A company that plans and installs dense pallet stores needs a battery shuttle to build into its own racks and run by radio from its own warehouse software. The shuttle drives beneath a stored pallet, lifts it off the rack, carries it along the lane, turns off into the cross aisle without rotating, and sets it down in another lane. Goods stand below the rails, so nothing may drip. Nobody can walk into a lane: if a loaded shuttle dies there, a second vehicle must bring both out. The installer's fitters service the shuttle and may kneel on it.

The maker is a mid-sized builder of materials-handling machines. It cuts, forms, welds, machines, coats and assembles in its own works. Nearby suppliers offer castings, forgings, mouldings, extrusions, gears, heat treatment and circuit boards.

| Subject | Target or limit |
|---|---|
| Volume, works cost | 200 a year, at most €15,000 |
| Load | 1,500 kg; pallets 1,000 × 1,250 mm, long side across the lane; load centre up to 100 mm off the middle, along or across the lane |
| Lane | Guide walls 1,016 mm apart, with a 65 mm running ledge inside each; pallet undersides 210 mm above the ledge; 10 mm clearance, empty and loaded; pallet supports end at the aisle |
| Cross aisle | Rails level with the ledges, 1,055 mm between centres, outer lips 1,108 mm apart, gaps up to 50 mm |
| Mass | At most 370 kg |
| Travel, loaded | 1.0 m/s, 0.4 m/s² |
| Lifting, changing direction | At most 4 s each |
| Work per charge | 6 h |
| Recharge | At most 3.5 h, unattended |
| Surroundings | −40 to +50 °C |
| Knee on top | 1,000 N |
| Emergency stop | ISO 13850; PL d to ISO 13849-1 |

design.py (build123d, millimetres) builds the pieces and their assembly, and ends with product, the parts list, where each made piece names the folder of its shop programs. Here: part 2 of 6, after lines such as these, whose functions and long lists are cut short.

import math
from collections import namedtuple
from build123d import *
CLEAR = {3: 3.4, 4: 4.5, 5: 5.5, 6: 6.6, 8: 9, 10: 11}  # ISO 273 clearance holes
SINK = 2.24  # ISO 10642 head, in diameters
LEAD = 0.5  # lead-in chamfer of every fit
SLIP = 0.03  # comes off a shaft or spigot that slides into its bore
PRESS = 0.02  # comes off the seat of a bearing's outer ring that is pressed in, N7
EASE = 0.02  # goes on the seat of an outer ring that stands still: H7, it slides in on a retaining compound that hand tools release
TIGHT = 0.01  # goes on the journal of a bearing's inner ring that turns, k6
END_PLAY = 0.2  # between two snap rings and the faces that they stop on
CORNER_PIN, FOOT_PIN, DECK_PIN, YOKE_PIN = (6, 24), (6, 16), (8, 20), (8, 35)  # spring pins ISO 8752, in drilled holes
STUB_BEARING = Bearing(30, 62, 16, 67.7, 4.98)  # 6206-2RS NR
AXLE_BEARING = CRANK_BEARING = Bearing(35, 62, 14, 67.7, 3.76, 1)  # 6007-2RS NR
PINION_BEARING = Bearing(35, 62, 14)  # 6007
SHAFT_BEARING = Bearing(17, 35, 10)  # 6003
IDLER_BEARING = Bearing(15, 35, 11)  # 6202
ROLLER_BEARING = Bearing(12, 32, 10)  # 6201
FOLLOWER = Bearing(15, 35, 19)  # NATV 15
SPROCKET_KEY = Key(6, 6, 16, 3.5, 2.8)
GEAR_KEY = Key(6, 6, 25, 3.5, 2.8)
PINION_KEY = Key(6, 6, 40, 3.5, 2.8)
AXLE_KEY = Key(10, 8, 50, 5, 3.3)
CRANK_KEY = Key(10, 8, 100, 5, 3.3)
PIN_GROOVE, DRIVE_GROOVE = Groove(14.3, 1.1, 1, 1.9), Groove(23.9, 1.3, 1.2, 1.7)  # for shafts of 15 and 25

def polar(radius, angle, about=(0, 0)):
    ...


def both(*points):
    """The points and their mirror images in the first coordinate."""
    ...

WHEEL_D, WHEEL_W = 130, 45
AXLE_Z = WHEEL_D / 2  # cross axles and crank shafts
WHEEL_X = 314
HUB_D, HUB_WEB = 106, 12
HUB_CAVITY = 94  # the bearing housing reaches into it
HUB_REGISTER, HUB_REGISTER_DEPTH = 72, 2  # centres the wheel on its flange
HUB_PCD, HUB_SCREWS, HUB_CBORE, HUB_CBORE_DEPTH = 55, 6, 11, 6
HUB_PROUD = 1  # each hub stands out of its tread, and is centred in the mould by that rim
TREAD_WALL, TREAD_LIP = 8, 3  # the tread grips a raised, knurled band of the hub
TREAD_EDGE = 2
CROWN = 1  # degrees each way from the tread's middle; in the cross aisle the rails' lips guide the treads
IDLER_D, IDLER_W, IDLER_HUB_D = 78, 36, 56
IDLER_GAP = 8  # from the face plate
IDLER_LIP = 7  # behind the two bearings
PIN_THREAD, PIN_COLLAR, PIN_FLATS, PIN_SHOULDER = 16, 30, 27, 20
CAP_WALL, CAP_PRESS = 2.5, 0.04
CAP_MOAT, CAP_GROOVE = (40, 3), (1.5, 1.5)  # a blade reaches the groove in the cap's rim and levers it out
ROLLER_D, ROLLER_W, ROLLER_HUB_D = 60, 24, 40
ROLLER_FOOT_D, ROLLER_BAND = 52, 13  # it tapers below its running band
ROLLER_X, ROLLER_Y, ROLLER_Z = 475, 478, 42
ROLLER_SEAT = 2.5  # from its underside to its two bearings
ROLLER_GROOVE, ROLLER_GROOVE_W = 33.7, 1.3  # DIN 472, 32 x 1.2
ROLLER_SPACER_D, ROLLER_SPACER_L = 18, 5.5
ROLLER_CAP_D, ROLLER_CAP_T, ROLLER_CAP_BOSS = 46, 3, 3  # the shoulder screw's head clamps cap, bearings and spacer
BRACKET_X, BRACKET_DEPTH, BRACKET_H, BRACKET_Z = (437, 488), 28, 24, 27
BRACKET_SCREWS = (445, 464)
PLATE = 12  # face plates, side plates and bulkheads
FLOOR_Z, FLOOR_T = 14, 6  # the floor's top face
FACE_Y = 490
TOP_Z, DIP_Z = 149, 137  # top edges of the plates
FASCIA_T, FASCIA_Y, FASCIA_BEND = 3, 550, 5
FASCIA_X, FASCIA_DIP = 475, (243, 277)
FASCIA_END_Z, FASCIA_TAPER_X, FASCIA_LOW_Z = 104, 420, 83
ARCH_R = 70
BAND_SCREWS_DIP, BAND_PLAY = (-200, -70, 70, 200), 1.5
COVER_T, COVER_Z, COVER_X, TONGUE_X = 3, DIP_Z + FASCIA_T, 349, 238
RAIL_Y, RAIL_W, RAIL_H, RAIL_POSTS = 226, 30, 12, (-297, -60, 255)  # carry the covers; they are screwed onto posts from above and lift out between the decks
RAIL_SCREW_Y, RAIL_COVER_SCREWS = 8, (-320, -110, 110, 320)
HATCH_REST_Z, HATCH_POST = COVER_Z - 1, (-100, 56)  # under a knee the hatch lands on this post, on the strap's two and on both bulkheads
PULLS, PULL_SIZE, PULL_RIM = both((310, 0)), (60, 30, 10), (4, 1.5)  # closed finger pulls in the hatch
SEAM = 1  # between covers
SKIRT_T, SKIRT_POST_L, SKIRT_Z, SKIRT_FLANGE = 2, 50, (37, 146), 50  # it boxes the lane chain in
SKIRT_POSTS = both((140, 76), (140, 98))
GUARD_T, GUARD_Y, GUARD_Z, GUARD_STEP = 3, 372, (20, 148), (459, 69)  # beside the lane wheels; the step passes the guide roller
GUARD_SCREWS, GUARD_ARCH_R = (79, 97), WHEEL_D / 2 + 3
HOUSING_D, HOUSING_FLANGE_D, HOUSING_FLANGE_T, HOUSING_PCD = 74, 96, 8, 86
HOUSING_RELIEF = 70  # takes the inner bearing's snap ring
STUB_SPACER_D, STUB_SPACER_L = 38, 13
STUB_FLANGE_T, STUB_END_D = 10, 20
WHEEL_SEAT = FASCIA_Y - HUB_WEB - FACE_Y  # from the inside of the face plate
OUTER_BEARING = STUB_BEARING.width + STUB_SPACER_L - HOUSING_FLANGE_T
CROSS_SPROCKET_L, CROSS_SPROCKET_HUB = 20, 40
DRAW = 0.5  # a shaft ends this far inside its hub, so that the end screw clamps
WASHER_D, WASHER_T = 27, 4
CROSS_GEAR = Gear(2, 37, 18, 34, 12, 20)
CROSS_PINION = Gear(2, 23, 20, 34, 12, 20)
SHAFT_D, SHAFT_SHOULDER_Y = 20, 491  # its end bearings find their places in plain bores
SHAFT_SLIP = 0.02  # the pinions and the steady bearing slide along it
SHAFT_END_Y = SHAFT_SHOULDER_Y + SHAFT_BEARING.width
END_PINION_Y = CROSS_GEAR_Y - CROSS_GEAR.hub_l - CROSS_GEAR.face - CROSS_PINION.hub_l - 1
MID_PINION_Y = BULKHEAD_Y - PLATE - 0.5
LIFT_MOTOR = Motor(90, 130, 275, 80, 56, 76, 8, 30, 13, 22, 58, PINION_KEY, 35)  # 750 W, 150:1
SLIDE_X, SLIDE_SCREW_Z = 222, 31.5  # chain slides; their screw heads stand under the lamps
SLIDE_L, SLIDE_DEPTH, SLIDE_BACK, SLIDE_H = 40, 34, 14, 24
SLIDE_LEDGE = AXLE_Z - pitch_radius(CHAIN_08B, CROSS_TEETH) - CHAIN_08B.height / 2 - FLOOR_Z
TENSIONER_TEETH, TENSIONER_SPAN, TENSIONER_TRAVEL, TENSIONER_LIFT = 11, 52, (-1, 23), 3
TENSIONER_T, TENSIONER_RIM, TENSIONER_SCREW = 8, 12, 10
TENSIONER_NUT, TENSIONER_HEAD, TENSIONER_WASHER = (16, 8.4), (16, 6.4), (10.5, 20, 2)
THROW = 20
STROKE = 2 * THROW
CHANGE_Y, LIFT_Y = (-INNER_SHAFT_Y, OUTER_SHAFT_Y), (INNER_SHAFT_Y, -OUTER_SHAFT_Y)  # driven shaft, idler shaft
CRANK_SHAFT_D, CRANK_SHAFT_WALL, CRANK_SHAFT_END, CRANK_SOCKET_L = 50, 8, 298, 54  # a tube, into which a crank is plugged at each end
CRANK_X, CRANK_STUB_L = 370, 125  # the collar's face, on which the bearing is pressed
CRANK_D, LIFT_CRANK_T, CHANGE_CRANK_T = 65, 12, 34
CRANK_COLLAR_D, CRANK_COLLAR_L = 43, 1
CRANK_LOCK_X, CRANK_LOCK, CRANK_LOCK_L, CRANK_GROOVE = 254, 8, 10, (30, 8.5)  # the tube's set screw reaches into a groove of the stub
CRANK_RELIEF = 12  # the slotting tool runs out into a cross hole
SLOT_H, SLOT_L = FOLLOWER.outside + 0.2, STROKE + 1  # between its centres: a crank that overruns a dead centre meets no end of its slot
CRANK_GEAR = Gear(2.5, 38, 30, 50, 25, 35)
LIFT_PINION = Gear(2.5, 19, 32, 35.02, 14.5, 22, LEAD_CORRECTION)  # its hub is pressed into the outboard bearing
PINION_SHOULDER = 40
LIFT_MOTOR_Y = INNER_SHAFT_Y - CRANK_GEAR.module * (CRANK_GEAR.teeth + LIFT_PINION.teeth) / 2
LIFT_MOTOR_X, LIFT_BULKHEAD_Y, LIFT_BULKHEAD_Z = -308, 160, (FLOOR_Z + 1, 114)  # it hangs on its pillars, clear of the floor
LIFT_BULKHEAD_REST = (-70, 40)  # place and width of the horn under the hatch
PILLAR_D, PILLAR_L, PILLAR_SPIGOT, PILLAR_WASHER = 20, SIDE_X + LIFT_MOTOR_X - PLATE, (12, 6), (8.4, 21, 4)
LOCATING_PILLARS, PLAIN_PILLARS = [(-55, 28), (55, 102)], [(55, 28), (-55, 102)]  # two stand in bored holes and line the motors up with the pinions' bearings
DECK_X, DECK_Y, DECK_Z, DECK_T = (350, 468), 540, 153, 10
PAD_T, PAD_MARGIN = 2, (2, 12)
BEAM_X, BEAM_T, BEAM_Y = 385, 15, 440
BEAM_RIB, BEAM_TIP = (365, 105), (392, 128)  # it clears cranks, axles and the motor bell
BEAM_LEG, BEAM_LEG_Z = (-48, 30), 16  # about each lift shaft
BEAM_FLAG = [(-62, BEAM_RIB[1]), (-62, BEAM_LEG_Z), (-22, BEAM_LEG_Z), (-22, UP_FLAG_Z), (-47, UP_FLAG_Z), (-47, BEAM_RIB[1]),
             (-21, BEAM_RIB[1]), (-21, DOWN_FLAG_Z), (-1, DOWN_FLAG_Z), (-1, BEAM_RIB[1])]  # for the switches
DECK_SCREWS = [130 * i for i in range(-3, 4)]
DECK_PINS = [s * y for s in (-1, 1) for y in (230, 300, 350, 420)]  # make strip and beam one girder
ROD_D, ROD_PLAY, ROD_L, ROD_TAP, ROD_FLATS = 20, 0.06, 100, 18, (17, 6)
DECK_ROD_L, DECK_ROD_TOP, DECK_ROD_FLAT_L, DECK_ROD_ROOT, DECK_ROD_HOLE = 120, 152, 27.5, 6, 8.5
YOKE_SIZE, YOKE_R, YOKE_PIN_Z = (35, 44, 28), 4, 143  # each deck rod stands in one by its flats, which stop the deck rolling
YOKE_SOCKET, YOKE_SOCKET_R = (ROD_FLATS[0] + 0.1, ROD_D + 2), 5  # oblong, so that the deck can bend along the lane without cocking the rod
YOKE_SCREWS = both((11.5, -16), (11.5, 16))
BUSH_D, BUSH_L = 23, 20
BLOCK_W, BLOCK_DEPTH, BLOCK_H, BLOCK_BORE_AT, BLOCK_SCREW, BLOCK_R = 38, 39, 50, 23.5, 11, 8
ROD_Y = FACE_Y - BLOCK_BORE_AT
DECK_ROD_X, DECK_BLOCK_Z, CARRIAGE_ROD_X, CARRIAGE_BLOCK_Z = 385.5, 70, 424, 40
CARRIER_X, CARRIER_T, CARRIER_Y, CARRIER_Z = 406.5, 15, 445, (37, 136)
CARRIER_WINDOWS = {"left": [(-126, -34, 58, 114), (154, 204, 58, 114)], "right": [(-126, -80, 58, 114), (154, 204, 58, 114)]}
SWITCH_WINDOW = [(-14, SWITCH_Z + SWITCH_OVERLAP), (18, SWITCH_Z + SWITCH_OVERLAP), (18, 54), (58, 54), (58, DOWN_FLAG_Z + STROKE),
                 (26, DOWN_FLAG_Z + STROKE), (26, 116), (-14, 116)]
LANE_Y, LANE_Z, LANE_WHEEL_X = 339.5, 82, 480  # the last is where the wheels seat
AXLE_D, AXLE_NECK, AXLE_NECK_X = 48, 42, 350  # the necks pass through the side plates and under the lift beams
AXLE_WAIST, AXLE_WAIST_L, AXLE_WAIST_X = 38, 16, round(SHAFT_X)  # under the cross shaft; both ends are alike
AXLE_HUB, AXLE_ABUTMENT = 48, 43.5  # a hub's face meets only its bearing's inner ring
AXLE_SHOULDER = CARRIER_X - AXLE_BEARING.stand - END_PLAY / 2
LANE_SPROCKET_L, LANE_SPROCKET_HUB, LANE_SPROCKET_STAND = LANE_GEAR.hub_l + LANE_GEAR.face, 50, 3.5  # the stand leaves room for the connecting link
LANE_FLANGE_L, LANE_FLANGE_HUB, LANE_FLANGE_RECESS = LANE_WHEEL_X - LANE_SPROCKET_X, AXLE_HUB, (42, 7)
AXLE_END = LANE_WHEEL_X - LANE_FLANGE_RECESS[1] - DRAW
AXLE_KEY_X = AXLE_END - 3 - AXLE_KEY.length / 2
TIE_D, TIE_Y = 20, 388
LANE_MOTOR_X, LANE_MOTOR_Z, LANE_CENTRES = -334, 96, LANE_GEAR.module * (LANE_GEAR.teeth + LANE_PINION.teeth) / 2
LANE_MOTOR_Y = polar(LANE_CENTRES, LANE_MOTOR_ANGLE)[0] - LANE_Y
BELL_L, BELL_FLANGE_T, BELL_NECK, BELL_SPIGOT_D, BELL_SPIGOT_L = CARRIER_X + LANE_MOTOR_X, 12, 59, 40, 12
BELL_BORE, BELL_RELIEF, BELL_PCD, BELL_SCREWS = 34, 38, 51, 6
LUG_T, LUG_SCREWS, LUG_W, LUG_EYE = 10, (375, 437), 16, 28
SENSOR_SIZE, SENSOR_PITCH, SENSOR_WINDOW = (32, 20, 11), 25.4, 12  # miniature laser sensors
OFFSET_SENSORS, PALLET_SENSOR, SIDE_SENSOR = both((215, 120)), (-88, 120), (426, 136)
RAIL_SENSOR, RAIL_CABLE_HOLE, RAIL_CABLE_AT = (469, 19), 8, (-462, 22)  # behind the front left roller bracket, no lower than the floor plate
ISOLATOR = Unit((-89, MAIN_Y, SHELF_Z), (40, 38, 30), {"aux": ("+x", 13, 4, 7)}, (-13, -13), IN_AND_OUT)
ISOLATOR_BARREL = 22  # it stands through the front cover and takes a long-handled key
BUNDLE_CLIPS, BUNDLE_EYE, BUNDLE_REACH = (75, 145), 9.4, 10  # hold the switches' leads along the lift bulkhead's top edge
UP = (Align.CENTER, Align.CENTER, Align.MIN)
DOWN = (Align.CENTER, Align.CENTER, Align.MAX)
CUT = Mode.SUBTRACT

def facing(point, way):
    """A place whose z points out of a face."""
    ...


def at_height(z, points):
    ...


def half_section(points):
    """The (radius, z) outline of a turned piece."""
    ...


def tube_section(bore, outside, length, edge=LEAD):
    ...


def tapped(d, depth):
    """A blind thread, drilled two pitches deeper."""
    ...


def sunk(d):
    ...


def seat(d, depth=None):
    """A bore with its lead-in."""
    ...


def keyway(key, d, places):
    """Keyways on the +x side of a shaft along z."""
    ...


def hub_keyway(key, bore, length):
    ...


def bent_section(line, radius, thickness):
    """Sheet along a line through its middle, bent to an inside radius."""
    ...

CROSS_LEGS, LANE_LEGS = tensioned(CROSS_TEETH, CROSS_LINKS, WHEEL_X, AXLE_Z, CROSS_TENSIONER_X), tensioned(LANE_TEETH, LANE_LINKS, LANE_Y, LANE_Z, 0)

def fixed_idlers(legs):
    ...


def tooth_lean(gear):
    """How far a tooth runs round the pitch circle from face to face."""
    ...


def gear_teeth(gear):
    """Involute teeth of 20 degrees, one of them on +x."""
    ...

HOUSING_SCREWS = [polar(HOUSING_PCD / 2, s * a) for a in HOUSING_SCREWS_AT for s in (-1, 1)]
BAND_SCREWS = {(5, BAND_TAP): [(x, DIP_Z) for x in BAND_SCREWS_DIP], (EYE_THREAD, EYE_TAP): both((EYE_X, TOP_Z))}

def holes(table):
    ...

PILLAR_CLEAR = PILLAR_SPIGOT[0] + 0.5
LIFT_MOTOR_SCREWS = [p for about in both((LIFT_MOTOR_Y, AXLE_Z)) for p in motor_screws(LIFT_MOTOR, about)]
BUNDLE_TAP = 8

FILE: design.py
def make_lift_bulkhead():
    """Carries both crank gearmotors on z = PLATE."""
    with BuildPart() as plate:
        with BuildSketch():
            with Locations((0, sum(LIFT_BULKHEAD_Z) / 2)):
                RectangleRounded(2 * LIFT_BULKHEAD_Y, LIFT_BULKHEAD_Z[1] - LIFT_BULKHEAD_Z[0], 5)
            with Locations((LIFT_BULKHEAD_REST[0], HATCH_REST_Z)):
                RectangleRounded(LIFT_BULKHEAD_REST[1], HATCH_REST_Z - AXLE_Z, 5, align=(Align.CENTER, Align.MAX))
            with Locations((0, AXLE_Z + 3)):
                RectangleRounded(76, 56, 10, mode=CUT)
        extrude(amount=PLATE)
        holes({PILLAR_SPIGOT[0]: LOCATING_PILLARS, PILLAR_CLEAR: PLAIN_PILLARS, LIFT_MOTOR.pilot: both((LIFT_MOTOR_Y, AXLE_Z))})
        with Locations(*[facing((y, LIFT_BULKHEAD_Z[1], PLATE / 2), "+y") for y in BUNDLE_CLIPS]):
            tapped(4, BUNDLE_TAP)
        with Locations(*[facing((y, z, 0), "-z") for y, z in LIFT_MOTOR_SCREWS]):
            sunk(8)
    return plate.part


def turned(points):
    with BuildPart() as piece:
        revolve(half_section(points), Axis.Z)
    return piece.part


def mirrored(half):
    """The section of a shaft with two like ends, from the middle of one end's face to that of the other."""
    return [(r, -z) for r, z in reversed(half)] + half


PILLAR_R, PILLAR_END = (PILLAR_SPIGOT[0] - EASE) / 2, PILLAR_L / 2 + PILLAR_SPIGOT[1]
PILLAR_SECTION = mirrored([(PILLAR_D / 2, PILLAR_L / 2 - LEAD), (PILLAR_D / 2 - LEAD, PILLAR_L / 2), (PILLAR_R, PILLAR_L / 2), (PILLAR_R, PILLAR_END - LEAD),
                           (PILLAR_R - LEAD, PILLAR_END), (4, PILLAR_END)])


def make_pillar():
    return turned(PILLAR_SECTION)


# ================================================================ fascias, covers and skirts
FASCIA_TOP, FASCIA_LOW_TOP = TOP_Z + FASCIA_T, DIP_Z + FASCIA_T
BAND_DEPTH = FASCIA_Y - FASCIA_T - FACE_Y
BAND_HALF = [(FASCIA_X - FASCIA_T / 2, FASCIA_END_Z), (FASCIA_X - FASCIA_T / 2, TOP_Z + FASCIA_T / 2),
             (FASCIA_DIP[1], TOP_Z + FASCIA_T / 2), (FASCIA_DIP[0], DIP_Z + FASCIA_T / 2)]
BAND_LINE = [(-x, z) for x, z in BAND_HALF] + BAND_HALF[::-1]
SENSOR_BEAM = PLATE + SENSOR_SIZE[2] / 2  # from the inside of the face plate


def make_fascia_front():
    half = [(FASCIA_TAPER_X, FASCIA_LOW_Z), (FASCIA_X, FASCIA_END_Z), (FASCIA_X, FASCIA_TOP), (FASCIA_DIP[1], FASCIA_TOP), (FASCIA_DIP[0], FASCIA_LOW_TOP)]
    with BuildPart() as front:
        with BuildSketch() as outline:
            Polygon(*half, *[(-x, z) for x, z in reversed(half)], align=None)
            fillet(outline.vertices().filter_by_position(Axis.Y, FASCIA_LOW_TOP, FASCIA_TOP), FASCIA_BEND + FASCIA_T)
            with Locations(*both((WHEEL_X, AXLE_Z))):
                Circle(ARCH_R, mode=CUT)
            fillet(outline.vertices().filter_by_position(Axis.Y, FASCIA_LOW_Z - 1, FASCIA_LOW_Z + 1), 2)
        extrude(amount=FASCIA_T)
    return front.part


def make_fascia_band():
    """Top and ends of the fascia; it lies on the face plate's top edge and is stitch-welded to the front from inside."""
    with BuildPart() as band:
        extrude(bent_section(BAND_LINE, FASCIA_BEND, FASCIA_T), amount=BAND_DEPTH, dir=(0, 0, 1))
        for (d, depth), points in BAND_SCREWS.items():
            with Locations(*[facing((x, z, PLATE / 2), "+y") for x, z in points]):
                Hole((d + BAND_PLAY) / 2, 2 * FASCIA_T)
        with Locations(*[facing((x, DIP_Z, SENSOR_BEAM), "+y") for x, z in OFFSET_SENSORS], facing((FASCIA_X, SIDE_SENSOR[1] - 2, SENSOR_BEAM), "+x")):
            Hole(SENSOR_WINDOW / 2 - 1, 2 * FASCIA_T)
    return band.part


COVER_SCREWS = [(x, -RAIL_Y - RAIL_SCREW_Y) for x in RAIL_COVER_SCREWS] + [(x, -FACE_Y - PLATE / 2) for x in BAND_SCREWS_DIP]
HATCH_SCREWS = [(x, s * (RAIL_Y - RAIL_SCREW_Y)) for s in (-1, 1) for x in RAIL_COVER_SCREWS]


def end_cover(openings):
    half = [(TONGUE_X, -FACE_Y - PLATE), (TONGUE_X, SEAM - FACE_Y), (COVER_X, SEAM - FACE_Y), (COVER_X, -RAIL_Y - SEAM / 2)]
    with BuildPart() as cover:
        with BuildSketch() as outline:
            Polygon(*half, *[(-x, y) for x, y in reversed(half)], align=None)
            fillet(outline.vertices(), 3)
        extrude(amount=COVER_T)
        holes({CLEAR[5]: COVER_SCREWS, SENSOR_WINDOW: [(PALLET_SENSOR[0], SENSOR_SIZE[2] / 2 - FACE_Y)], **openings})
    return cover.part


def make_front_cover():
    return end_cover({ISOLATOR_BARREL + 2: [ISOLATOR.at[:2]]})


def make_rear_cover():
    return end_cover({})


def make_battery_hatch():
    with BuildPart() as hatch:
        with BuildSketch():
            RectangleRounded(2 * COVER_X, 2 * RAIL_Y - SEAM, 3)
            with Locations(*PULLS):
                RectangleRounded(PULL_SIZE[1] + 0.5, PULL_SIZE[0] + 0.5, 4, mode=CUT)
        extrude(amount=COVER_T)
        holes({CLEAR[5]: HATCH_SCREWS})
    return hatch.part


RAIL_TAPPED, RAIL_SUNK = [(x, s * RAIL_SCREW_Y) for s in (-1, 1) for x in RAIL_COVER_SCREWS], [(x, 0) for x in RAIL_POSTS]


def make_cover_rail():
    with BuildPart() as rail:
        Box(2 * COVER_X, RAIL_W, RAIL_H)
        holes({5: RAIL_TAPPED})
        with at_height(RAIL_H / 2, RAIL_SUNK):
            sunk(6)
    return rail.part


def skirt_outline(low, high):
    """The skirt's outline between two heights; the flat of its web ends in arches round the lane wheels."""
    feet = [(LANE_Y - math.sqrt(GUARD_ARCH_R ** 2 - (z - LANE_Z) ** 2), z) for z in (SKIRT_Z[0] + 2 * SKIRT_T, SKIRT_Z[1] - 2 * SKIRT_T)]
    with BuildSketch() as outline:
        with BuildLine():
            Polyline((0, low), (feet[0][0], low), feet[0])
            ThreePointArc(feet[0], (LANE_Y - GUARD_ARCH_R, LANE_Z), feet[1])
            Polyline(feet[1], (feet[1][0], high), (0, high), (0, low))
        make_face()
        mirror(about=Plane.YZ)
    return outline.sketch


def make_side_skirt():
    """A channel; z = 0 is the inside of its web."""
    low, high = SKIRT_Z[0] + SKIRT_T / 2, SKIRT_Z[1] - SKIRT_T / 2
    line = [(low, SKIRT_T - SKIRT_FLANGE), (low, SKIRT_T / 2), (high, SKIRT_T / 2), (high, SKIRT_T - SKIRT_FLANGE)]
    with BuildPart() as skirt:
        extrude(Plane.YZ * bent_section(line, SKIRT_T, SKIRT_T), amount=LANE_Y, both=True)
        extrude(skirt_outline(SKIRT_Z[0] - 1, SKIRT_Z[1] + 1), amount=SKIRT_FLANGE, both=True, mode=Mode.INTERSECT)
        holes({CLEAR[6]: SKIRT_POSTS})
    return skirt.part


def make_corner_guard():
    """Screwed to a face plate's end; it keeps fingers from the chains and the rods behind it."""
    (low, high), (step_y, step_z), end = GUARD_Z, GUARD_STEP, FACE_Y + PLATE
    with BuildPart() as guard:
        with BuildSketch() as outline:
            Polygon((GUARD_Y, low), (step_y, low), (step_y, step_z), (end, step_z), (end, high), (GUARD_Y, high), align=None)
            with Locations((LANE_Y, LANE_Z - STROKE / 2)):
                SlotCenterToCenter(STROKE, 2 * GUARD_ARCH_R, rotation=90, mode=CUT)
            fillet(outline.vertices().filter_by(lambda corner: not LANE_Z - STROKE - 1 < corner.Y < LANE_Z + 1 or corner.X > step_y - 1), 3)
        extrude(amount=GUARD_T)
        holes({CLEAR[5]: [(end - PLATE / 2, z) for z in GUARD_SCREWS]})
    return guard.part


# ================================================================ wheels and rollers
def band_section(face_d, wheel_d, start, end, proud=0):
    """The outside of a hub, from its tread's start to its end, with the band that the tread grips."""
    face, band = face_d / 2, wheel_d / 2 - TREAD_WALL
    return [(face, start), (face, start + TREAD_LIP), (band, start + TREAD_LIP), (band, end - TREAD_LIP), (face, end - TREAD_LIP), (face, end + proud)]


def tread(face_d, wheel_d, start, end):
    edge = wheel_d / 2 - (end - start) / 2 * math.tan(math.radians(CROWN))
    with BuildPart() as tyre:
        with BuildSketch(Plane.XZ) as section:
            Polygon((edge, start), (wheel_d / 2, (start + end) / 2), (edge, end), *band_section(face_d, wheel_d, start, end)[::-1], align=None)
            fillet(section.vertices().filter_by_position(Axis.X, edge - 0.01, edge + 0.01), TREAD_EDGE)
        revolve(axis=Axis.Z)
    return tyre.part


HUB_BACK, HUB_FACE = HUB_WEB - WHEEL_W, HUB_WEB + HUB_PROUD
HUB_HOLES = [polar(HUB_PCD / 2, 360 / HUB_SCREWS * i) for i in range(HUB_SCREWS)]
HUB_INSIDE = [(HUB_CAVITY / 2 + 1, HUB_BACK), (HUB_CAVITY / 2, HUB_BACK + 1), (HUB_CAVITY / 2, -HUB_REGISTER_DEPTH),
              (HUB_REGISTER / 2 + LEAD, -HUB_REGISTER_DEPTH), (HUB_REGISTER / 2, LEAD - HUB_REGISTER_DEPTH), (HUB_REGISTER / 2, 0), (0, 0)]
HUB_SECTION = HUB_INSIDE[::-1] + band_section(HUB_D, WHEEL_D, HUB_BACK, HUB_WEB, HUB_PROUD) + [(0, HUB_FACE)]


def make_wheel_hub():
    """Dished, so that the wheel runs over its bearings; z = 0 seats on the flange."""
    with BuildPart() as hub:
        revolve(half_section(HUB_SECTION), Axis.Z)
        with at_height(HUB_FACE, HUB_HOLES):
            CounterBoreHole(CLEAR[6] / 2, HUB_CBORE / 2, HUB_CBORE_DEPTH)
    return hub.part


def make_wheel_tread():
    return tread(HUB_D, WHEEL_D, HUB_BACK, HUB_WEB)


IDLER_BORE, IDLER_HUB_L = (IDLER_BEARING.outside - PRESS) / 2, IDLER_W + HUB_PROUD
IDLER_MOUTH = IDLER_HUB_L - CAP_MOAT[1]
IDLER_HUB_SECTION = band_section(IDLER_HUB_D, IDLER_D, 0, IDLER_W, HUB_PROUD) + [
    (CAP_MOAT[0] / 2, IDLER_HUB_L), (CAP_MOAT[0] / 2, IDLER_MOUTH), (IDLER_BORE + LEAD, IDLER_MOUTH), (IDLER_BORE, IDLER_MOUTH - LEAD), (IDLER_BORE, IDLER_LIP),
    (IDLER_BORE - 3, IDLER_LIP), (IDLER_BORE - 3, 0)]


def make_small_wheel_hub():
    return turned(IDLER_HUB_SECTION)


def make_small_wheel_tread():
    return tread(IDLER_HUB_D, IDLER_D, 0, IDLER_W)


CAP_L = IDLER_HUB_L - IDLER_LIP - 2 * IDLER_BEARING.width
CAP_R = IDLER_BORE + CAP_PRESS / 2
CAP_SECTION = [(0, CAP_L - CAP_WALL), (CAP_R - 3, CAP_L - CAP_WALL), (CAP_R - 3, 0), (CAP_R - LEAD, 0), (CAP_R, LEAD), (CAP_R, CAP_L - LEAD), (CAP_R - LEAD, CAP_L), (0, CAP_L)]


CAP_GROOVE_AT = CAP_L - CAP_MOAT[1]


def groove(d, start, width, outside):
    with Locations((0, 0, start)):
        add(turned([(d / 2, 0), (outside, 0), (outside, width), (d / 2, width)]), mode=CUT)


def make_small_wheel_cap():
    with BuildPart() as cap:
        revolve(half_section(CAP_SECTION), Axis.Z)
        groove(2 * (CAP_R - CAP_GROOVE[0]), CAP_GROOVE_AT, CAP_GROOVE[1], CAP_R + 1)
    return cap.part


PIN_SEAT, PIN_COLLAR_L = IDLER_GAP + IDLER_LIP, IDLER_GAP - 1
PIN_CLIP, PIN_END = PIN_SEAT + 2 * IDLER_BEARING.width, PIN_GROOVE.width + PIN_GROOVE.edge
PIN_R, PIN_RELIEF, PIN_RELIEF_W = IDLER_BEARING.bore / 2, 13.6, 3
PIN_SECTION = [(0, -PLATE), (PIN_THREAD / 2 - 1, -PLATE), (PIN_THREAD / 2, 1 - PLATE), (PIN_THREAD / 2, -PIN_RELIEF_W), (PIN_RELIEF / 2, -PIN_RELIEF_W),
               (PIN_RELIEF / 2, 0), (PIN_COLLAR / 2, 0), (PIN_COLLAR / 2, PIN_COLLAR_L), (PIN_SHOULDER / 2, PIN_COLLAR_L), (PIN_SHOULDER / 2, PIN_SEAT),
               (PIN_R, PIN_SEAT), (PIN_R, PIN_CLIP), (PIN_GROOVE.d / 2, PIN_CLIP), (PIN_GROOVE.d / 2, PIN_CLIP + PIN_GROOVE.width), (PIN_R, PIN_CLIP + PIN_GROOVE.width),
               (PIN_R, PIN_CLIP + PIN_END - LEAD), (PIN_R - LEAD, PIN_CLIP + PIN_END), (0, PIN_CLIP + PIN_END)]


def make_small_wheel_pin():
    """Screws into the face plate with six turns of M16 x 1.5, which clamp its wide collar; z = 0 is the collar's seat."""
    with BuildPart() as pin:
        revolve(half_section(PIN_SECTION), Axis.Z)
        with Locations(*both((PIN_FLATS / 2 + 5, 0))):
            Box(10, PIN_COLLAR, PIN_COLLAR_L, align=UP, mode=CUT)
    return pin.part


ROLLER_BORE, ROLLER_LIP = (ROLLER_BEARING.outside - PRESS) / 2, ROLLER_SEAT + 2 * ROLLER_BEARING.width
ROLLER_HUB_SECTION = band_section(ROLLER_HUB_D, ROLLER_D, 0, ROLLER_W, HUB_PROUD) + [
    (ROLLER_BORE - 3, ROLLER_W + HUB_PROUD), (ROLLER_BORE - 3, ROLLER_LIP), (ROLLER_BORE, ROLLER_LIP), (ROLLER_BORE, ROLLER_SEAT), (ROLLER_GROOVE / 2, ROLLER_SEAT),
    (ROLLER_GROOVE / 2, ROLLER_SEAT - ROLLER_GROOVE_W), (ROLLER_BORE, ROLLER_SEAT - ROLLER_GROOVE_W), (ROLLER_BORE, LEAD), (ROLLER_BORE + LEAD, 0)]


def make_guide_roller_hub():
    return turned(ROLLER_HUB_SECTION)


def make_guide_roller_tread():
    edge = ROLLER_D / 2 - ROLLER_BAND * math.tan(math.radians(CROWN))
    with BuildPart() as tyre:
        with BuildSketch(Plane.XZ) as section:
            Polygon((ROLLER_FOOT_D / 2, 0), (ROLLER_D / 2, ROLLER_W - ROLLER_BAND), (edge, ROLLER_W),
                    *band_section(ROLLER_HUB_D, ROLLER_D, 0, ROLLER_W)[::-1], align=None)
            fillet(section.vertices().filter_by_position(Axis.X, ROLLER_FOOT_D / 2 - 0.01, edge + 0.01), TREAD_EDGE)
        revolve(axis=Axis.Z)
    return tyre.part


ROLLER_SPACER_SECTION = tube_section(ROLLER_BEARING.bore + 0.1, ROLLER_SPACER_D, ROLLER_SPACER_L)


def make_roller_spacer():
    return turned(ROLLER_SPACER_SECTION)


ROLLER_CAP_L, ROLLER_CAP_R = ROLLER_CAP_BOSS + ROLLER_CAP_T, (ROLLER_BEARING.bore + 0.1) / 2
ROLLER_CAP_SECTION = [(ROLLER_CAP_R, 0), (ROLLER_SPACER_D / 2, 0), (ROLLER_SPACER_D / 2, ROLLER_CAP_BOSS), (ROLLER_CAP_D / 2, ROLLER_CAP_BOSS),
                      (ROLLER_CAP_D / 2, ROLLER_CAP_L - 1), (ROLLER_CAP_D / 2 - 1, ROLLER_CAP_L), (ROLLER_CAP_R, ROLLER_CAP_L)]


def make_roller_cap():
    """Stands still on the bearings' inner rings and roofs the roller."""
    return turned(ROLLER_CAP_SECTION)

BRACKET_SENSOR_HOLES = [(RAIL_SENSOR[0] + s * SENSOR_PITCH / 2, BRACKET_DEPTH, BRACKET_Z - RAIL_SENSOR[1]) for s in (-1, 1)]
BRACKET_TAP, BRACKET_SENSOR_TAP = 15, 6.5


def make_roller_bracket():
    """y = 0 lies on the face plate; it is turned over for the other hand."""
    with BuildPart() as bracket:
        with BuildSketch():
            with Locations((sum(BRACKET_X) / 2, BRACKET_DEPTH / 2)):
                RectangleRounded(BRACKET_X[1] - BRACKET_X[0], BRACKET_DEPTH, 2)
        extrude(amount=BRACKET_H / 2, both=True)
        holes({10: [(ROLLER_X, FACE_Y - ROLLER_Y)]})
        with Locations(*[facing((x, 0, 0), "-y") for x in BRACKET_SCREWS]):
            tapped(8, BRACKET_TAP)
        with Locations(*[facing(point, "+y") for point in BRACKET_SENSOR_HOLES]):
            tapped(3, BRACKET_SENSOR_TAP)
    return bracket.part


# ================================================================ cross drive
HOUSING_STOP, HOUSING_END = STUB_BEARING.stand - HOUSING_FLANGE_T, OUTER_BEARING + STUB_BEARING.width - STUB_BEARING.stand - END_PLAY  # for the snap rings
HOUSING_BORE, HOUSING_R = (STUB_BEARING.outside + EASE) / 2, (HOUSING_D - SLIP) / 2
HOUSING_SECTION = [(HOUSING_RELIEF / 2, -HOUSING_FLANGE_T), (HOUSING_FLANGE_D / 2 - LEAD, -HOUSING_FLANGE_T), (HOUSING_FLANGE_D / 2, LEAD - HOUSING_FLANGE_T),
                   (HOUSING_FLANGE_D / 2, 0), (HOUSING_R, 0), (HOUSING_R, HOUSING_END - 1), (HOUSING_R - 1, HOUSING_END), (HOUSING_BORE + LEAD, HOUSING_END),
                   (HOUSING_BORE, HOUSING_END - LEAD), (HOUSING_BORE, HOUSING_STOP + LEAD), (HOUSING_BORE + LEAD, HOUSING_STOP), (HOUSING_RELIEF / 2, HOUSING_STOP)]


def make_bearing_housing():
    with BuildPart() as housing:
        revolve(half_section(HOUSING_SECTION), Axis.Z)
        holes({CLEAR[6]: HOUSING_SCREWS})
    return housing.part


STUB_SPROCKET_KEY_AT = -HOUSING_FLANGE_T - CROSS_SPROCKET_L / 2
STUB_GEAR_L = CROSS_GEAR.hub_l + CROSS_GEAR.face
STUB_GEAR_KEY_AT = -HOUSING_FLANGE_T - CROSS_SPROCKET_L - STUB_GEAR_L / 2
END_TAP = 13


def stub_end(geared):
    return DRAW - HOUSING_FLANGE_T - CROSS_SPROCKET_L - (STUB_GEAR_L if geared else 0)


def stub_section(geared):
    end, tail, journal, rim = stub_end(geared), (STUB_END_D - SLIP) / 2, (STUB_BEARING.bore + TIGHT) / 2, (HUB_REGISTER - SLIP) / 2
    step, shoulder, back = DRAW - HOUSING_FLANGE_T, OUTER_BEARING + STUB_BEARING.width, WHEEL_SEAT - STUB_FLANGE_T
    return [(0, end), (tail - LEAD, end), (tail, end + LEAD), (tail, step), (journal - LEAD, step), (journal, step + LEAD), (journal, shoulder),
            (STUB_SPACER_D / 2, shoulder), (STUB_SPACER_D / 2, back), (rim - LEAD, back), (rim, back + LEAD), (rim, WHEEL_SEAT - LEAD), (rim - LEAD, WHEEL_SEAT), (0, WHEEL_SEAT)]


def stub_axle(geared):
    """z = 0 is the inside of the face plate."""
    with BuildPart() as stub:
        revolve(half_section(stub_section(geared)), Axis.Z)
        holes({6: HUB_HOLES})
        extrude(keyway(SPROCKET_KEY, STUB_END_D, [STUB_SPROCKET_KEY_AT]), amount=SPROCKET_KEY.height, mode=CUT)
        if geared:
            extrude(keyway(GEAR_KEY, STUB_END_D, [STUB_GEAR_KEY_AT]), amount=GEAR_KEY.height, mode=CUT)
        with Locations(facing((0, 0, stub_end(geared)), "-z")):
            tapped(6, END_TAP)
    return stub.part


def make_short_stub_axle():
    return stub_axle(False)


def make_long_stub_axle():
    return stub_axle(True)


STUB_SPACER_SECTION = tube_section(STUB_BEARING.bore + 0.1, STUB_SPACER_D, STUB_SPACER_L)


def make_stub_spacer():
    return turned(STUB_SPACER_SECTION)


def washer_section(screw, d, thickness):
    sink = (SINK * screw - CLEAR[screw]) / 2
    return tube_section(CLEAR[screw], d, thickness)[:-1] + [(SINK * screw / 2, thickness), (CLEAR[screw] / 2, thickness - sink)]


def make_end_washer():
    return turned(washer_section(6, WASHER_D, WASHER_T))


def gear_section(gear):
    """The blank: hub from z = 0, then the rim."""
    bore, hub, tip, end = gear.bore / 2, gear.hub_d / 2, gear.module * (gear.teeth / 2 + 1), gear.hub_l + gear.face
    return [(bore + LEAD, 0), (hub - LEAD, 0), (hub, LEAD), (hub, gear.hub_l), (tip, gear.hub_l), (tip, end), (bore + LEAD, end), (bore, end - LEAD), (bore, LEAD)]


def spur_gear(gear, key, section, set_screw=None):
    """set_screw: the side of the hub that takes one."""
    length, teeth = gear.hub_l + gear.face, gear_teeth(gear)
    turn = math.degrees(tooth_lean(gear) / (gear.module * gear.teeth))  # of each face, from the middle
    with BuildPart() as wheel:
        if gear.helix:
            loft([Pos(0, 0, z) * Rot(0, 0, a) * teeth for z, a in ((gear.hub_l, -turn), (length, turn))], ruled=True)
        else:
            extrude(Plane.XY.offset(gear.hub_l) * teeth, amount=gear.face, dir=(0, 0, 1))
        Cylinder(gear.module * (gear.teeth / 2 - 1.3), length, align=UP)
        Cylinder(gear.hub_d / 2, length, align=UP)
        revolve(half_section(section), Axis.Z, mode=Mode.INTERSECT)
        hub_keyway(key, gear.bore, length)
        if set_screw:
            with Locations(facing((0, 0, gear.hub_l / 2), set_screw)):
                Cylinder(3, gear.hub_d, align=UP, mode=CUT)
    return wheel.part


def make_cross_gear():
    return spur_gear(CROSS_GEAR, GEAR_KEY, gear_section(CROSS_GEAR), "+y")


def make_cross_pinion():
    return spur_gear(CROSS_PINION, GEAR_KEY, gear_section(CROSS_PINION), "+y")


PINION_MIDDLE = (CROSS_PINION.hub_l + CROSS_PINION.face) / 2
SHAFT_KEYS = [-END_PINION_Y - PINION_MIDDLE, MID_PINION_Y - PINION_MIDDLE, END_PINION_Y + PINION_MIDDLE]
SHAFT_R, SHAFT_JOURNAL = (SHAFT_D - SHAFT_SLIP) / 2, (SHAFT_BEARING.bore + TIGHT) / 2
SHAFT_SECTION = mirrored([(SHAFT_R, SHAFT_SHOULDER_Y - LEAD), (SHAFT_R - LEAD, SHAFT_SHOULDER_Y), (SHAFT_JOURNAL, SHAFT_SHOULDER_Y),
                          (SHAFT_JOURNAL, SHAFT_END_Y - LEAD), (SHAFT_JOURNAL - LEAD, SHAFT_END_Y), (0, SHAFT_END_Y)])


def make_cross_shaft():
    """Ground all along between its journals."""
    with BuildPart() as shaft:
        revolve(half_section(SHAFT_SECTION), Axis.Z)
        extrude(keyway(GEAR_KEY, SHAFT_D, SHAFT_KEYS), amount=GEAR_KEY.height, mode=CUT)
    return shaft.part


def make_chain_slide():
    """Stands on the floor against the face plate (y = 0) and carries the chain's lower run."""
    with BuildPart() as slide:
        with BuildSketch(Plane.YZ):
            Polygon((0, 0), (SLIDE_DEPTH, 0), (SLIDE_DEPTH, SLIDE_LEDGE), (SLIDE_BACK, SLIDE_LEDGE), (SLIDE_BACK, SLIDE_H), (0, SLIDE_H), align=None)
        extrude(amount=SLIDE_L / 2, both=True)
        with Locations(facing((0, 0, SLIDE_SCREW_Z - FLOOR_Z), "-y")):
            Hole(5 / 2, SLIDE_BACK)
    return slide.part


def make_tensioner_plate():
    """Ties the two fixed idlers' screws together and carries the third in its slot."""
    (low, high), rim = TENSIONER_TRAVEL, TENSIONER_RIM
    with BuildPart() as plate:
        with BuildSketch() as outline:
            half = [(TENSIONER_SPAN + rim, low - rim), (TENSIONER_SPAN + rim, rim), (1.5 * rim, high + rim)]
            Polygon(*half, *[(-x, z) for x, z in reversed(half)], align=None)
            fillet(outline.vertices(), 8)
            with Locations((0, (low + high) / 2)):
                SlotCenterToCenter(high - low, CLEAR[TENSIONER_SCREW], rotation=90, mode=CUT)
        extrude(amount=TENSIONER_T)
        holes({CLEAR[TENSIONER_SCREW]: both((TENSIONER_SPAN, 0))})
    return plate.part


# ================================================================ cranks
CRANK_TUBE_BORE, CRANK_SOCKET = CRANK_SHAFT_D / 2 - CRANK_SHAFT_WALL, CRANK_BEARING.bore / 2
CRANK_SOCKET_END = CRANK_SHAFT_END - CRANK_SOCKET_L
CRANK_SHAFT_SECTION = mirrored([(CRANK_SHAFT_D / 2, CRANK_SHAFT_END - LEAD), (CRANK_SHAFT_D / 2 - LEAD, CRANK_SHAFT_END), (CRANK_SOCKET + LEAD, CRANK_SHAFT_END),
                                (CRANK_SOCKET, CRANK_SHAFT_END - LEAD), (CRANK_SOCKET, CRANK_SOCKET_END), (CRANK_TUBE_BORE, CRANK_SOCKET_END)])
CRANK_RELIEF_AT = CRANK_SOCKET_END - 2


def make_crank_shaft():
    """Its keyways lie on +x, its set screws opposite."""
    with BuildPart() as shaft:
        revolve(half_section(CRANK_SHAFT_SECTION), Axis.Z)
        with Locations((0, 0, -CRANK_SHAFT_END), (0, 0, CRANK_SHAFT_END)):
            hub_keyway(CRANK_KEY, CRANK_BEARING.bore, CRANK_SHAFT_END - CRANK_RELIEF_AT)
        for d, z, way in (CRANK_RELIEF, CRANK_RELIEF_AT, "+x"), (CRANK_LOCK, CRANK_LOCK_X, "-x"):
            with Locations(facing((0, 0, -z), way), facing((0, 0, z), way)):
                Cylinder(d / 2, CRANK_SHAFT_D, align=UP, mode=CUT)
    return shaft.part


CRANK_KEY_AT = 1 + CRANK_KEY.length / 2 - CRANK_STUB_L
CRANK_KEYWAY = CRANK_KEY._replace(length=CRANK_KEY.length + CRANK_KEY.width)  # full width all along its square-ended key
CRANK_GROOVE_AT = CRANK_LOCK_X - CRANK_GROOVE[1] / 2 - CRANK_X
CRANK_PIN_D, CRANK_PIN_L = FOLLOWER.bore - SLIP, FOLLOWER.width - DRAW
CRANK_PINS = {"lift": (THROW, LIFT_CRANK_T), "change": (-THROW, CHANGE_CRANK_T)}  # where each stands, from the keyway's side, and the web's face


def crank_section(face):
    stub, journal, r, seat_end = (CRANK_BEARING.bore - SLIP) / 2, (CRANK_BEARING.bore + TIGHT) / 2, CRANK_D / 2, -CRANK_BEARING.width - 1
    return [(0, -CRANK_STUB_L), (stub - 1, -CRANK_STUB_L), (stub, 1 - CRANK_STUB_L), (stub, seat_end - 1), (journal, seat_end), (journal, 0), (CRANK_COLLAR_D / 2, 0),
            (CRANK_COLLAR_D / 2, CRANK_COLLAR_L), (r - LEAD, CRANK_COLLAR_L), (r, CRANK_COLLAR_L + LEAD), (r, face), (0, face)]


def crank(kind):
    """Stub, web and pin in one; z = 0 is the collar's face."""
    throw, face = CRANK_PINS[kind]
    with BuildPart() as piece:
        revolve(half_section(crank_section(face)), Axis.Z)
        groove(CRANK_GROOVE[0], CRANK_GROOVE_AT, CRANK_GROOVE[1], CRANK_BEARING.bore)
        extrude(keyway(CRANK_KEYWAY, CRANK_BEARING.bore, [CRANK_KEY_AT]), amount=CRANK_KEY.height, mode=CUT)
        with Locations((throw, 0, face)):
            Cylinder(CRANK_PIN_D / 2, CRANK_PIN_L, align=UP)
        chamfer(piece.edges().group_by(Axis.Z)[-1], LEAD)
        with Locations((throw, 0, face + CRANK_PIN_L)):
            tapped(6, END_TAP)
    return piece.part


def make_lift_crank():
    return crank("lift")


def make_change_crank():
    return crank("change")


def make_crank_gear():
    return spur_gear(CRANK_GEAR, CRANK_KEY, gear_section(CRANK_GEAR), "-x")


PINION_SEAT_L = PINION_BEARING.width - DRAW
LIFT_PINION_SECTION = gear_section(LIFT_PINION)
LIFT_PINION_SECTION[3:4] = [(LIFT_PINION.hub_d / 2, PINION_SEAT_L), (PINION_SHOULDER / 2, PINION_SEAT_L), (PINION_SHOULDER / 2, LIFT_PINION.hub_l)]


def make_lift_pinion():
    return spur_gear(LIFT_PINION, PINION_KEY, LIFT_PINION_SECTION)


# ================================================================ decks
LIFT_SLOTS = [(y + THROW / 2, AXLE_Z - THROW) for y in LIFT_Y]
CHANGE_SLOTS = [(y, AXLE_Z + THROW) for y in CHANGE_Y]
DECK_TAP, DECK_PIN_DEPTH = 12, DECK_PIN[1] - DECK_T + 2


def lift_slots(stock=0):
    """They run out of the legs, which end short of the wheel change's cranks."""
    with BuildSketch() as slots:
        with Locations(*LIFT_SLOTS):
            SlotCenterToCenter(SLOT_L + THROW, SLOT_H - 2 * stock)
    return slots.sketch


def beam_outline(stock=0):
    end = [BEAM_RIB, BEAM_TIP, (BEAM_Y, BEAM_TIP[1]), (BEAM_Y, DECK_Z)]
    front, rear = ([(y + BEAM_LEG[0], BEAM_RIB[1]), (y + BEAM_LEG[0], BEAM_LEG_Z), (y + BEAM_LEG[1], BEAM_LEG_Z), (y + BEAM_LEG[1], BEAM_RIB[1])] for y in sorted(LIFT_Y))
    slots = lift_slots(stock)
    with BuildSketch() as outline:
        Polygon(*[(-y, z) for y, z in reversed(end)], *front, *BEAM_FLAG, *rear, *end, align=None)
        fillet(outline.vertices().filter_by_position(Axis.Y, 0, DECK_Z - 1), 5)
        add(slots, mode=CUT)
    return outline.sketch


def make_lift_beam():
    """Each lift crank's follower runs in the level slot of one leg, whose roof is induction-hardened."""
    with BuildPart() as beam:
        extrude(beam_outline(), amount=BEAM_T)
        with Locations(*[facing((y, DECK_Z, BEAM_T / 2), "+y") for y in DECK_SCREWS]):
            tapped(6, DECK_TAP)
        with Locations(*[facing((y, DECK_Z, BEAM_T / 2), "+y") for y in DECK_PINS]):
            Hole(DECK_PIN[0] / 2, DECK_PIN_DEPTH)
    return beam.part


DECK_MIDDLE, DECK_W = sum(DECK_X) / 2, DECK_X[1] - DECK_X[0]
STRIP_SCREWS, STRIP_PINS = ([(BEAM_X + BEAM_T / 2 - DECK_MIDDLE, y) for y in row] for row in (DECK_SCREWS, DECK_PINS))
STRIP_YOKE_SCREWS = [(DECK_ROD_X - DECK_MIDDLE + x, s * ROD_Y + y) for s in (-1, 1) for x, y in YOKE_SCREWS]


def make_deck_strip():
    with BuildPart() as strip:
        with BuildSketch():
            RectangleRounded(DECK_W, 2 * DECK_Y, 6)
        extrude(amount=DECK_T)
        holes({DECK_PIN[0]: STRIP_PINS})
        with at_height(DECK_T, STRIP_SCREWS + STRIP_YOKE_SCREWS):
            sunk(6)
    return strip.part


def make_grip_pad():
    with BuildPart() as pad:
        with BuildSketch():
            RectangleRounded(DECK_W - 2 * PAD_MARGIN[0], 2 * (DECK_Y - PAD_MARGIN[1]), 5)
        extrude(amount=PAD_T)
        holes({round(SINK * 6 + 2): STRIP_SCREWS + STRIP_YOKE_SCREWS})
    return pad.part


BLOCK_TAP = 10


def make_guide_block():
    """y = 0 lies on the face plate."""
    with BuildPart() as block:
        with BuildSketch() as outline:
            Rectangle(BLOCK_W, BLOCK_DEPTH, align=(Align.CENTER, Align.MIN))
            fillet(outline.vertices().group_by(Axis.Y)[-1], BLOCK_R)
        extrude(amount=BLOCK_H)
        with Locations((0, BLOCK_BORE_AT, BLOCK_H), facing((0, BLOCK_BORE_AT, 0), "-z")):
            seat(BUSH_D)
        with Locations(*[facing((s * BLOCK_SCREW, 0, BLOCK_H / 2), "-y") for s in (-1, 1)]):
            tapped(8, BLOCK_TAP)
    return block.part


def rod_section(length, stock=0):
    return tube_section(0, ROD_D - ROD_PLAY + 2 * stock, length, 1 + stock)


def make_guide_rod():
    """For the carriage; a spanner holds its flats while the lug's screw is tightened."""
    with BuildPart() as rod:
        revolve(half_section(rod_section(ROD_L)), Axis.Z)
        with at_height(ROD_L, both(((ROD_FLATS[0] + ROD_D) / 2, 0))):
            Box(ROD_D, ROD_D, ROD_FLATS[1], align=DOWN, mode=CUT)
        with Locations((0, 0, ROD_L)):
            tapped(10, ROD_TAP)
    return rod.part


DECK_ROD_PIN_AT = DECK_ROD_L - DECK_ROD_TOP + YOKE_PIN_Z


def make_deck_rod():
    """Two shallow flats run out in a radius and leave it nine tenths of its strength; the yoke's pin passes freely through it."""
    with BuildPart() as rod:
        revolve(half_section(rod_section(DECK_ROD_L)), Axis.Z)
        with BuildSketch(Plane.XZ):
            with Locations(*both((ROD_FLATS[0] / 2 + DECK_ROD_ROOT, DECK_ROD_L))):
                SlotCenterToCenter(2 * DECK_ROD_FLAT_L, 2 * DECK_ROD_ROOT, rotation=90)
        extrude(amount=ROD_D, both=True, mode=CUT)
        with Locations(facing((0, 0, DECK_ROD_PIN_AT), "+x")):
            Hole(DECK_ROD_HOLE / 2)
    return rod.part


def make_deck_yoke():
    """z = 0 lies under the deck strip."""
    with BuildPart() as yoke:
        with BuildSketch():
            RectangleRounded(*YOKE_SIZE[:2], YOKE_R)
            RectangleRounded(*YOKE_SOCKET, YOKE_SOCKET_R, mode=CUT)
        extrude(amount=-YOKE_SIZE[2])
        with Locations(*YOKE_SCREWS):
            tapped(6, DECK_TAP)
        with Locations(facing((0, 0, YOKE_PIN_Z - DECK_Z), "+x")):
            Hole(YOKE_PIN[0] / 2)
    return yoke.part


# ================================================================ lane carriage
BELL_HOLES = [polar(BELL_PCD / 2, 360 / BELL_SCREWS * i) for i in range(BELL_SCREWS)]
CARRIER_BELL_HOLES = [(LANE_MOTOR_Y + y, LANE_MOTOR_Z + z) for y, z in BELL_HOLES]
CARRIER_TAPPED = {"left": {6: SKIRT_POSTS}, "right": {6: SKIRT_POSTS, TENSIONER_SCREW: fixed_idlers(LANE_LEGS)}}
CARRIER_LUG_SCREWS = [s * y for s in (-1, 1) for y in LUG_SCREWS]
LUG_TAP, BELL_SEAT_DEPTH = 12, BELL_SPIGOT_L + 0.5


def carrier(hand):
    """x runs along the lane, z = 0 is the face toward -x. The change cranks' followers run in its two slots, whose floors are induction-hardened."""
    inside, outside = ((CARRIER_T, "+z"), (0, "-z")) if hand == "left" else ((0, "-z"), (CARRIER_T, "+z"))
    with BuildSketch() as stepped:
        Polygon(*SWITCH_WINDOW, align=None)
        fillet(stepped.vertices(), 3)
    with BuildPart() as plate:
        with BuildSketch() as outline:
            with Locations((0, sum(CARRIER_Z) / 2)):
                Rectangle(2 * CARRIER_Y, CARRIER_Z[1] - CARRIER_Z[0])
            fillet(outline.vertices().group_by(Axis.Y)[0], 20)
            with Locations(*CHANGE_SLOTS):
                SlotCenterToCenter(SLOT_L, SLOT_H, mode=CUT)
            for y0, y1, z0, z1 in CARRIER_WINDOWS[hand]:
                with Locations(((y0 + y1) / 2, (z0 + z1) / 2)):
                    RectangleRounded(y1 - y0, z1 - z0, 8, mode=CUT)
            if hand == "left":
                add(stepped.sketch, mode=CUT)
            else:  # keeps the tensioner's nut from turning
                with Locations((0, fixed_idlers(LANE_LEGS)[0][1] + sum(TENSIONER_TRAVEL) / 2)):
                    SlotCenterToCenter(TENSIONER_TRAVEL[1] - TENSIONER_TRAVEL[0] + 3, TENSIONER_NUT[0] + 1, rotation=90, mode=CUT)
        extrude(amount=CARRIER_T)
        holes(CARRIER_TAPPED[hand])
        with Locations(*[facing((y, z, inside[0]), inside[1]) for y, z in both((LANE_Y, LANE_Z))]):
            seat(AXLE_BEARING.outside + EASE)
        with Locations(facing((TIE_Y, LANE_Z, outside[0]), outside[1])):
            sunk(10)
        with Locations(*[facing((y, CARRIER_Z[1], CARRIER_T / 2), "+y") for y in CARRIER_LUG_SCREWS]):
            tapped(8, LUG_TAP)
        if hand == "left":
            with Locations((LANE_MOTOR_Y, LANE_MOTOR_Z, CARRIER_T)):
                Hole(BELL_RELIEF / 2)
                seat(BELL_SPIGOT_D, BELL_SEAT_DEPTH)
            with Locations(*[facing((y, z, 0), "-z") for y, z in CARRIER_BELL_HOLES]):
                sunk(5)
    return plate.part


def make_left_carrier():
    return carrier("left")


def make_right_carrier():
    return carrier("right")


def make_rod_lug():
    """Lies on a carrier's end and holds its guide rod; the rod's axis is the origin."""
    x, (near, far) = CARRIER_X + CARRIER_T / 2 - CARRIAGE_ROD_X, (y - ROD_Y for y in LUG_SCREWS)
    with BuildPart() as lug:
        with BuildSketch() as outline:
            Polygon((x - LUG_W / 2, near - 10), (x + LUG_W / 2, near - 10), (LUG_EYE / 2, far), (LUG_EYE / 2, LUG_EYE / 2), (-LUG_EYE / 2, LUG_EYE / 2),
                    (-LUG_EYE / 2, far + 16), (x - LUG_W / 2, far + 8), align=None)
            fillet(outline.vertices().group_by(Axis.Y)[-1], LUG_EYE / 2 - 2)
            fillet(outline.vertices().filter_by_position(Axis.Y, near - 11, far + 17), 3)
        extrude(amount=LUG_T)
        holes({CLEAR[8]: [(x, near), (x, far)], CLEAR[10]: [(0, 0)]})
    return lug.part


AXLE_JOURNAL, AXLE_TAIL, AXLE_TAP = (AXLE_BEARING.bore + TIGHT) / 2, (AXLE_BEARING.bore - SLIP) / 2, 16
AXLE_SEAT_END, AXLE_WAIST_TAPER, AXLE_NECK_TAPER = AXLE_SHOULDER + AXLE_BEARING.width - 1, AXLE_D - AXLE_WAIST, AXLE_D - AXLE_NECK
AXLE_WAIST_SECTION = [(d / 2, AXLE_WAIST_X + s * (AXLE_WAIST_L / 2 + taper))
                      for d, s, taper in ((AXLE_D, -1, AXLE_WAIST_TAPER), (AXLE_WAIST, -1, 0), (AXLE_WAIST, 1, 0), (AXLE_D, 1, AXLE_WAIST_TAPER))]
AXLE_SECTION = mirrored([*AXLE_WAIST_SECTION, (AXLE_D / 2, AXLE_NECK_X - AXLE_NECK_TAPER), (AXLE_NECK / 2, AXLE_NECK_X), (AXLE_NECK / 2, AXLE_SHOULDER - LEAD),
                         (AXLE_NECK / 2 - LEAD, AXLE_SHOULDER), (AXLE_JOURNAL, AXLE_SHOULDER), (AXLE_JOURNAL, AXLE_SEAT_END), (AXLE_TAIL, AXLE_SEAT_END + 1),
                         (AXLE_TAIL, AXLE_END - LEAD), (AXLE_TAIL - LEAD, AXLE_END), (0, AXLE_END)])
AXLE_FILLETS = {AXLE_BEARING.corner: mirrored([(AXLE_JOURNAL, AXLE_SHOULDER)]), 8: mirrored([*AXLE_WAIST_SECTION[1:3], (AXLE_NECK / 2, AXLE_NECK_X)])}


def make_lane_axle():
    """It bends to and fro at every turn, so all its inside corners are filleted. Its bearings are drawn on with a screw in the end's thread."""
    with BuildSketch() as section:
        Polygon(*AXLE_SECTION, align=None)
        for radius, corners in AXLE_FILLETS.items():
            fillet([section.vertices().sort_by_distance(corner)[0] for corner in corners], radius)
    with BuildPart() as axle:
        revolve(Plane.XZ * section.sketch, Axis.Z)
        extrude(keyway(AXLE_KEY, AXLE_BEARING.bore, [-AXLE_KEY_X, AXLE_KEY_X]), amount=AXLE_KEY.height, mode=CUT)
        with Locations(facing((0, 0, -AXLE_END), "-z"), (0, 0, AXLE_END)):
            tapped(8, AXLE_TAP)
    return axle.part


FLANGE_BORE, FLANGE_RIM = AXLE_BEARING.bore / 2, (HUB_REGISTER - SLIP) / 2
LANE_FLANGE_SECTION = [(FLANGE_BORE + LEAD, -LANE_FLANGE_L), (LANE_FLANGE_HUB / 2 - LEAD, -LANE_FLANGE_L), (LANE_FLANGE_HUB / 2, LEAD - LANE_FLANGE_L),
                       (LANE_FLANGE_HUB / 2, -STUB_FLANGE_T), (FLANGE_RIM - LEAD, -STUB_FLANGE_T), (FLANGE_RIM, LEAD - STUB_FLANGE_T), (FLANGE_RIM, -LEAD),
                       (FLANGE_RIM - LEAD, 0), (LANE_FLANGE_RECESS[0] / 2, 0), (LANE_FLANGE_RECESS[0] / 2, -LANE_FLANGE_RECESS[1]),
                       (FLANGE_BORE, -LANE_FLANGE_RECESS[1]), (FLANGE_BORE, LEAD - LANE_FLANGE_L)]


def make_lane_flange():
    """z = 0 carries the wheel."""
    with BuildPart() as flange:
        revolve(half_section(LANE_FLANGE_SECTION), Axis.Z)
        hub_keyway(AXLE_KEY, AXLE_BEARING.bore, LANE_FLANGE_L)
        holes({6: HUB_HOLES})
    return flange.part


AXLE_HUB_EDGE = (AXLE_HUB - AXLE_ABUTMENT) / 2
AXLE_SPACER_SECTION = tube_section(AXLE_BEARING.bore + 0.1, AXLE_HUB, LANE_SPROCKET_L, AXLE_HUB_EDGE)
AXLE_SPACER_SLOT = AXLE_KEY._replace(width=AXLE_KEY.width + 0.5)  # it passes over the key and carries no torque
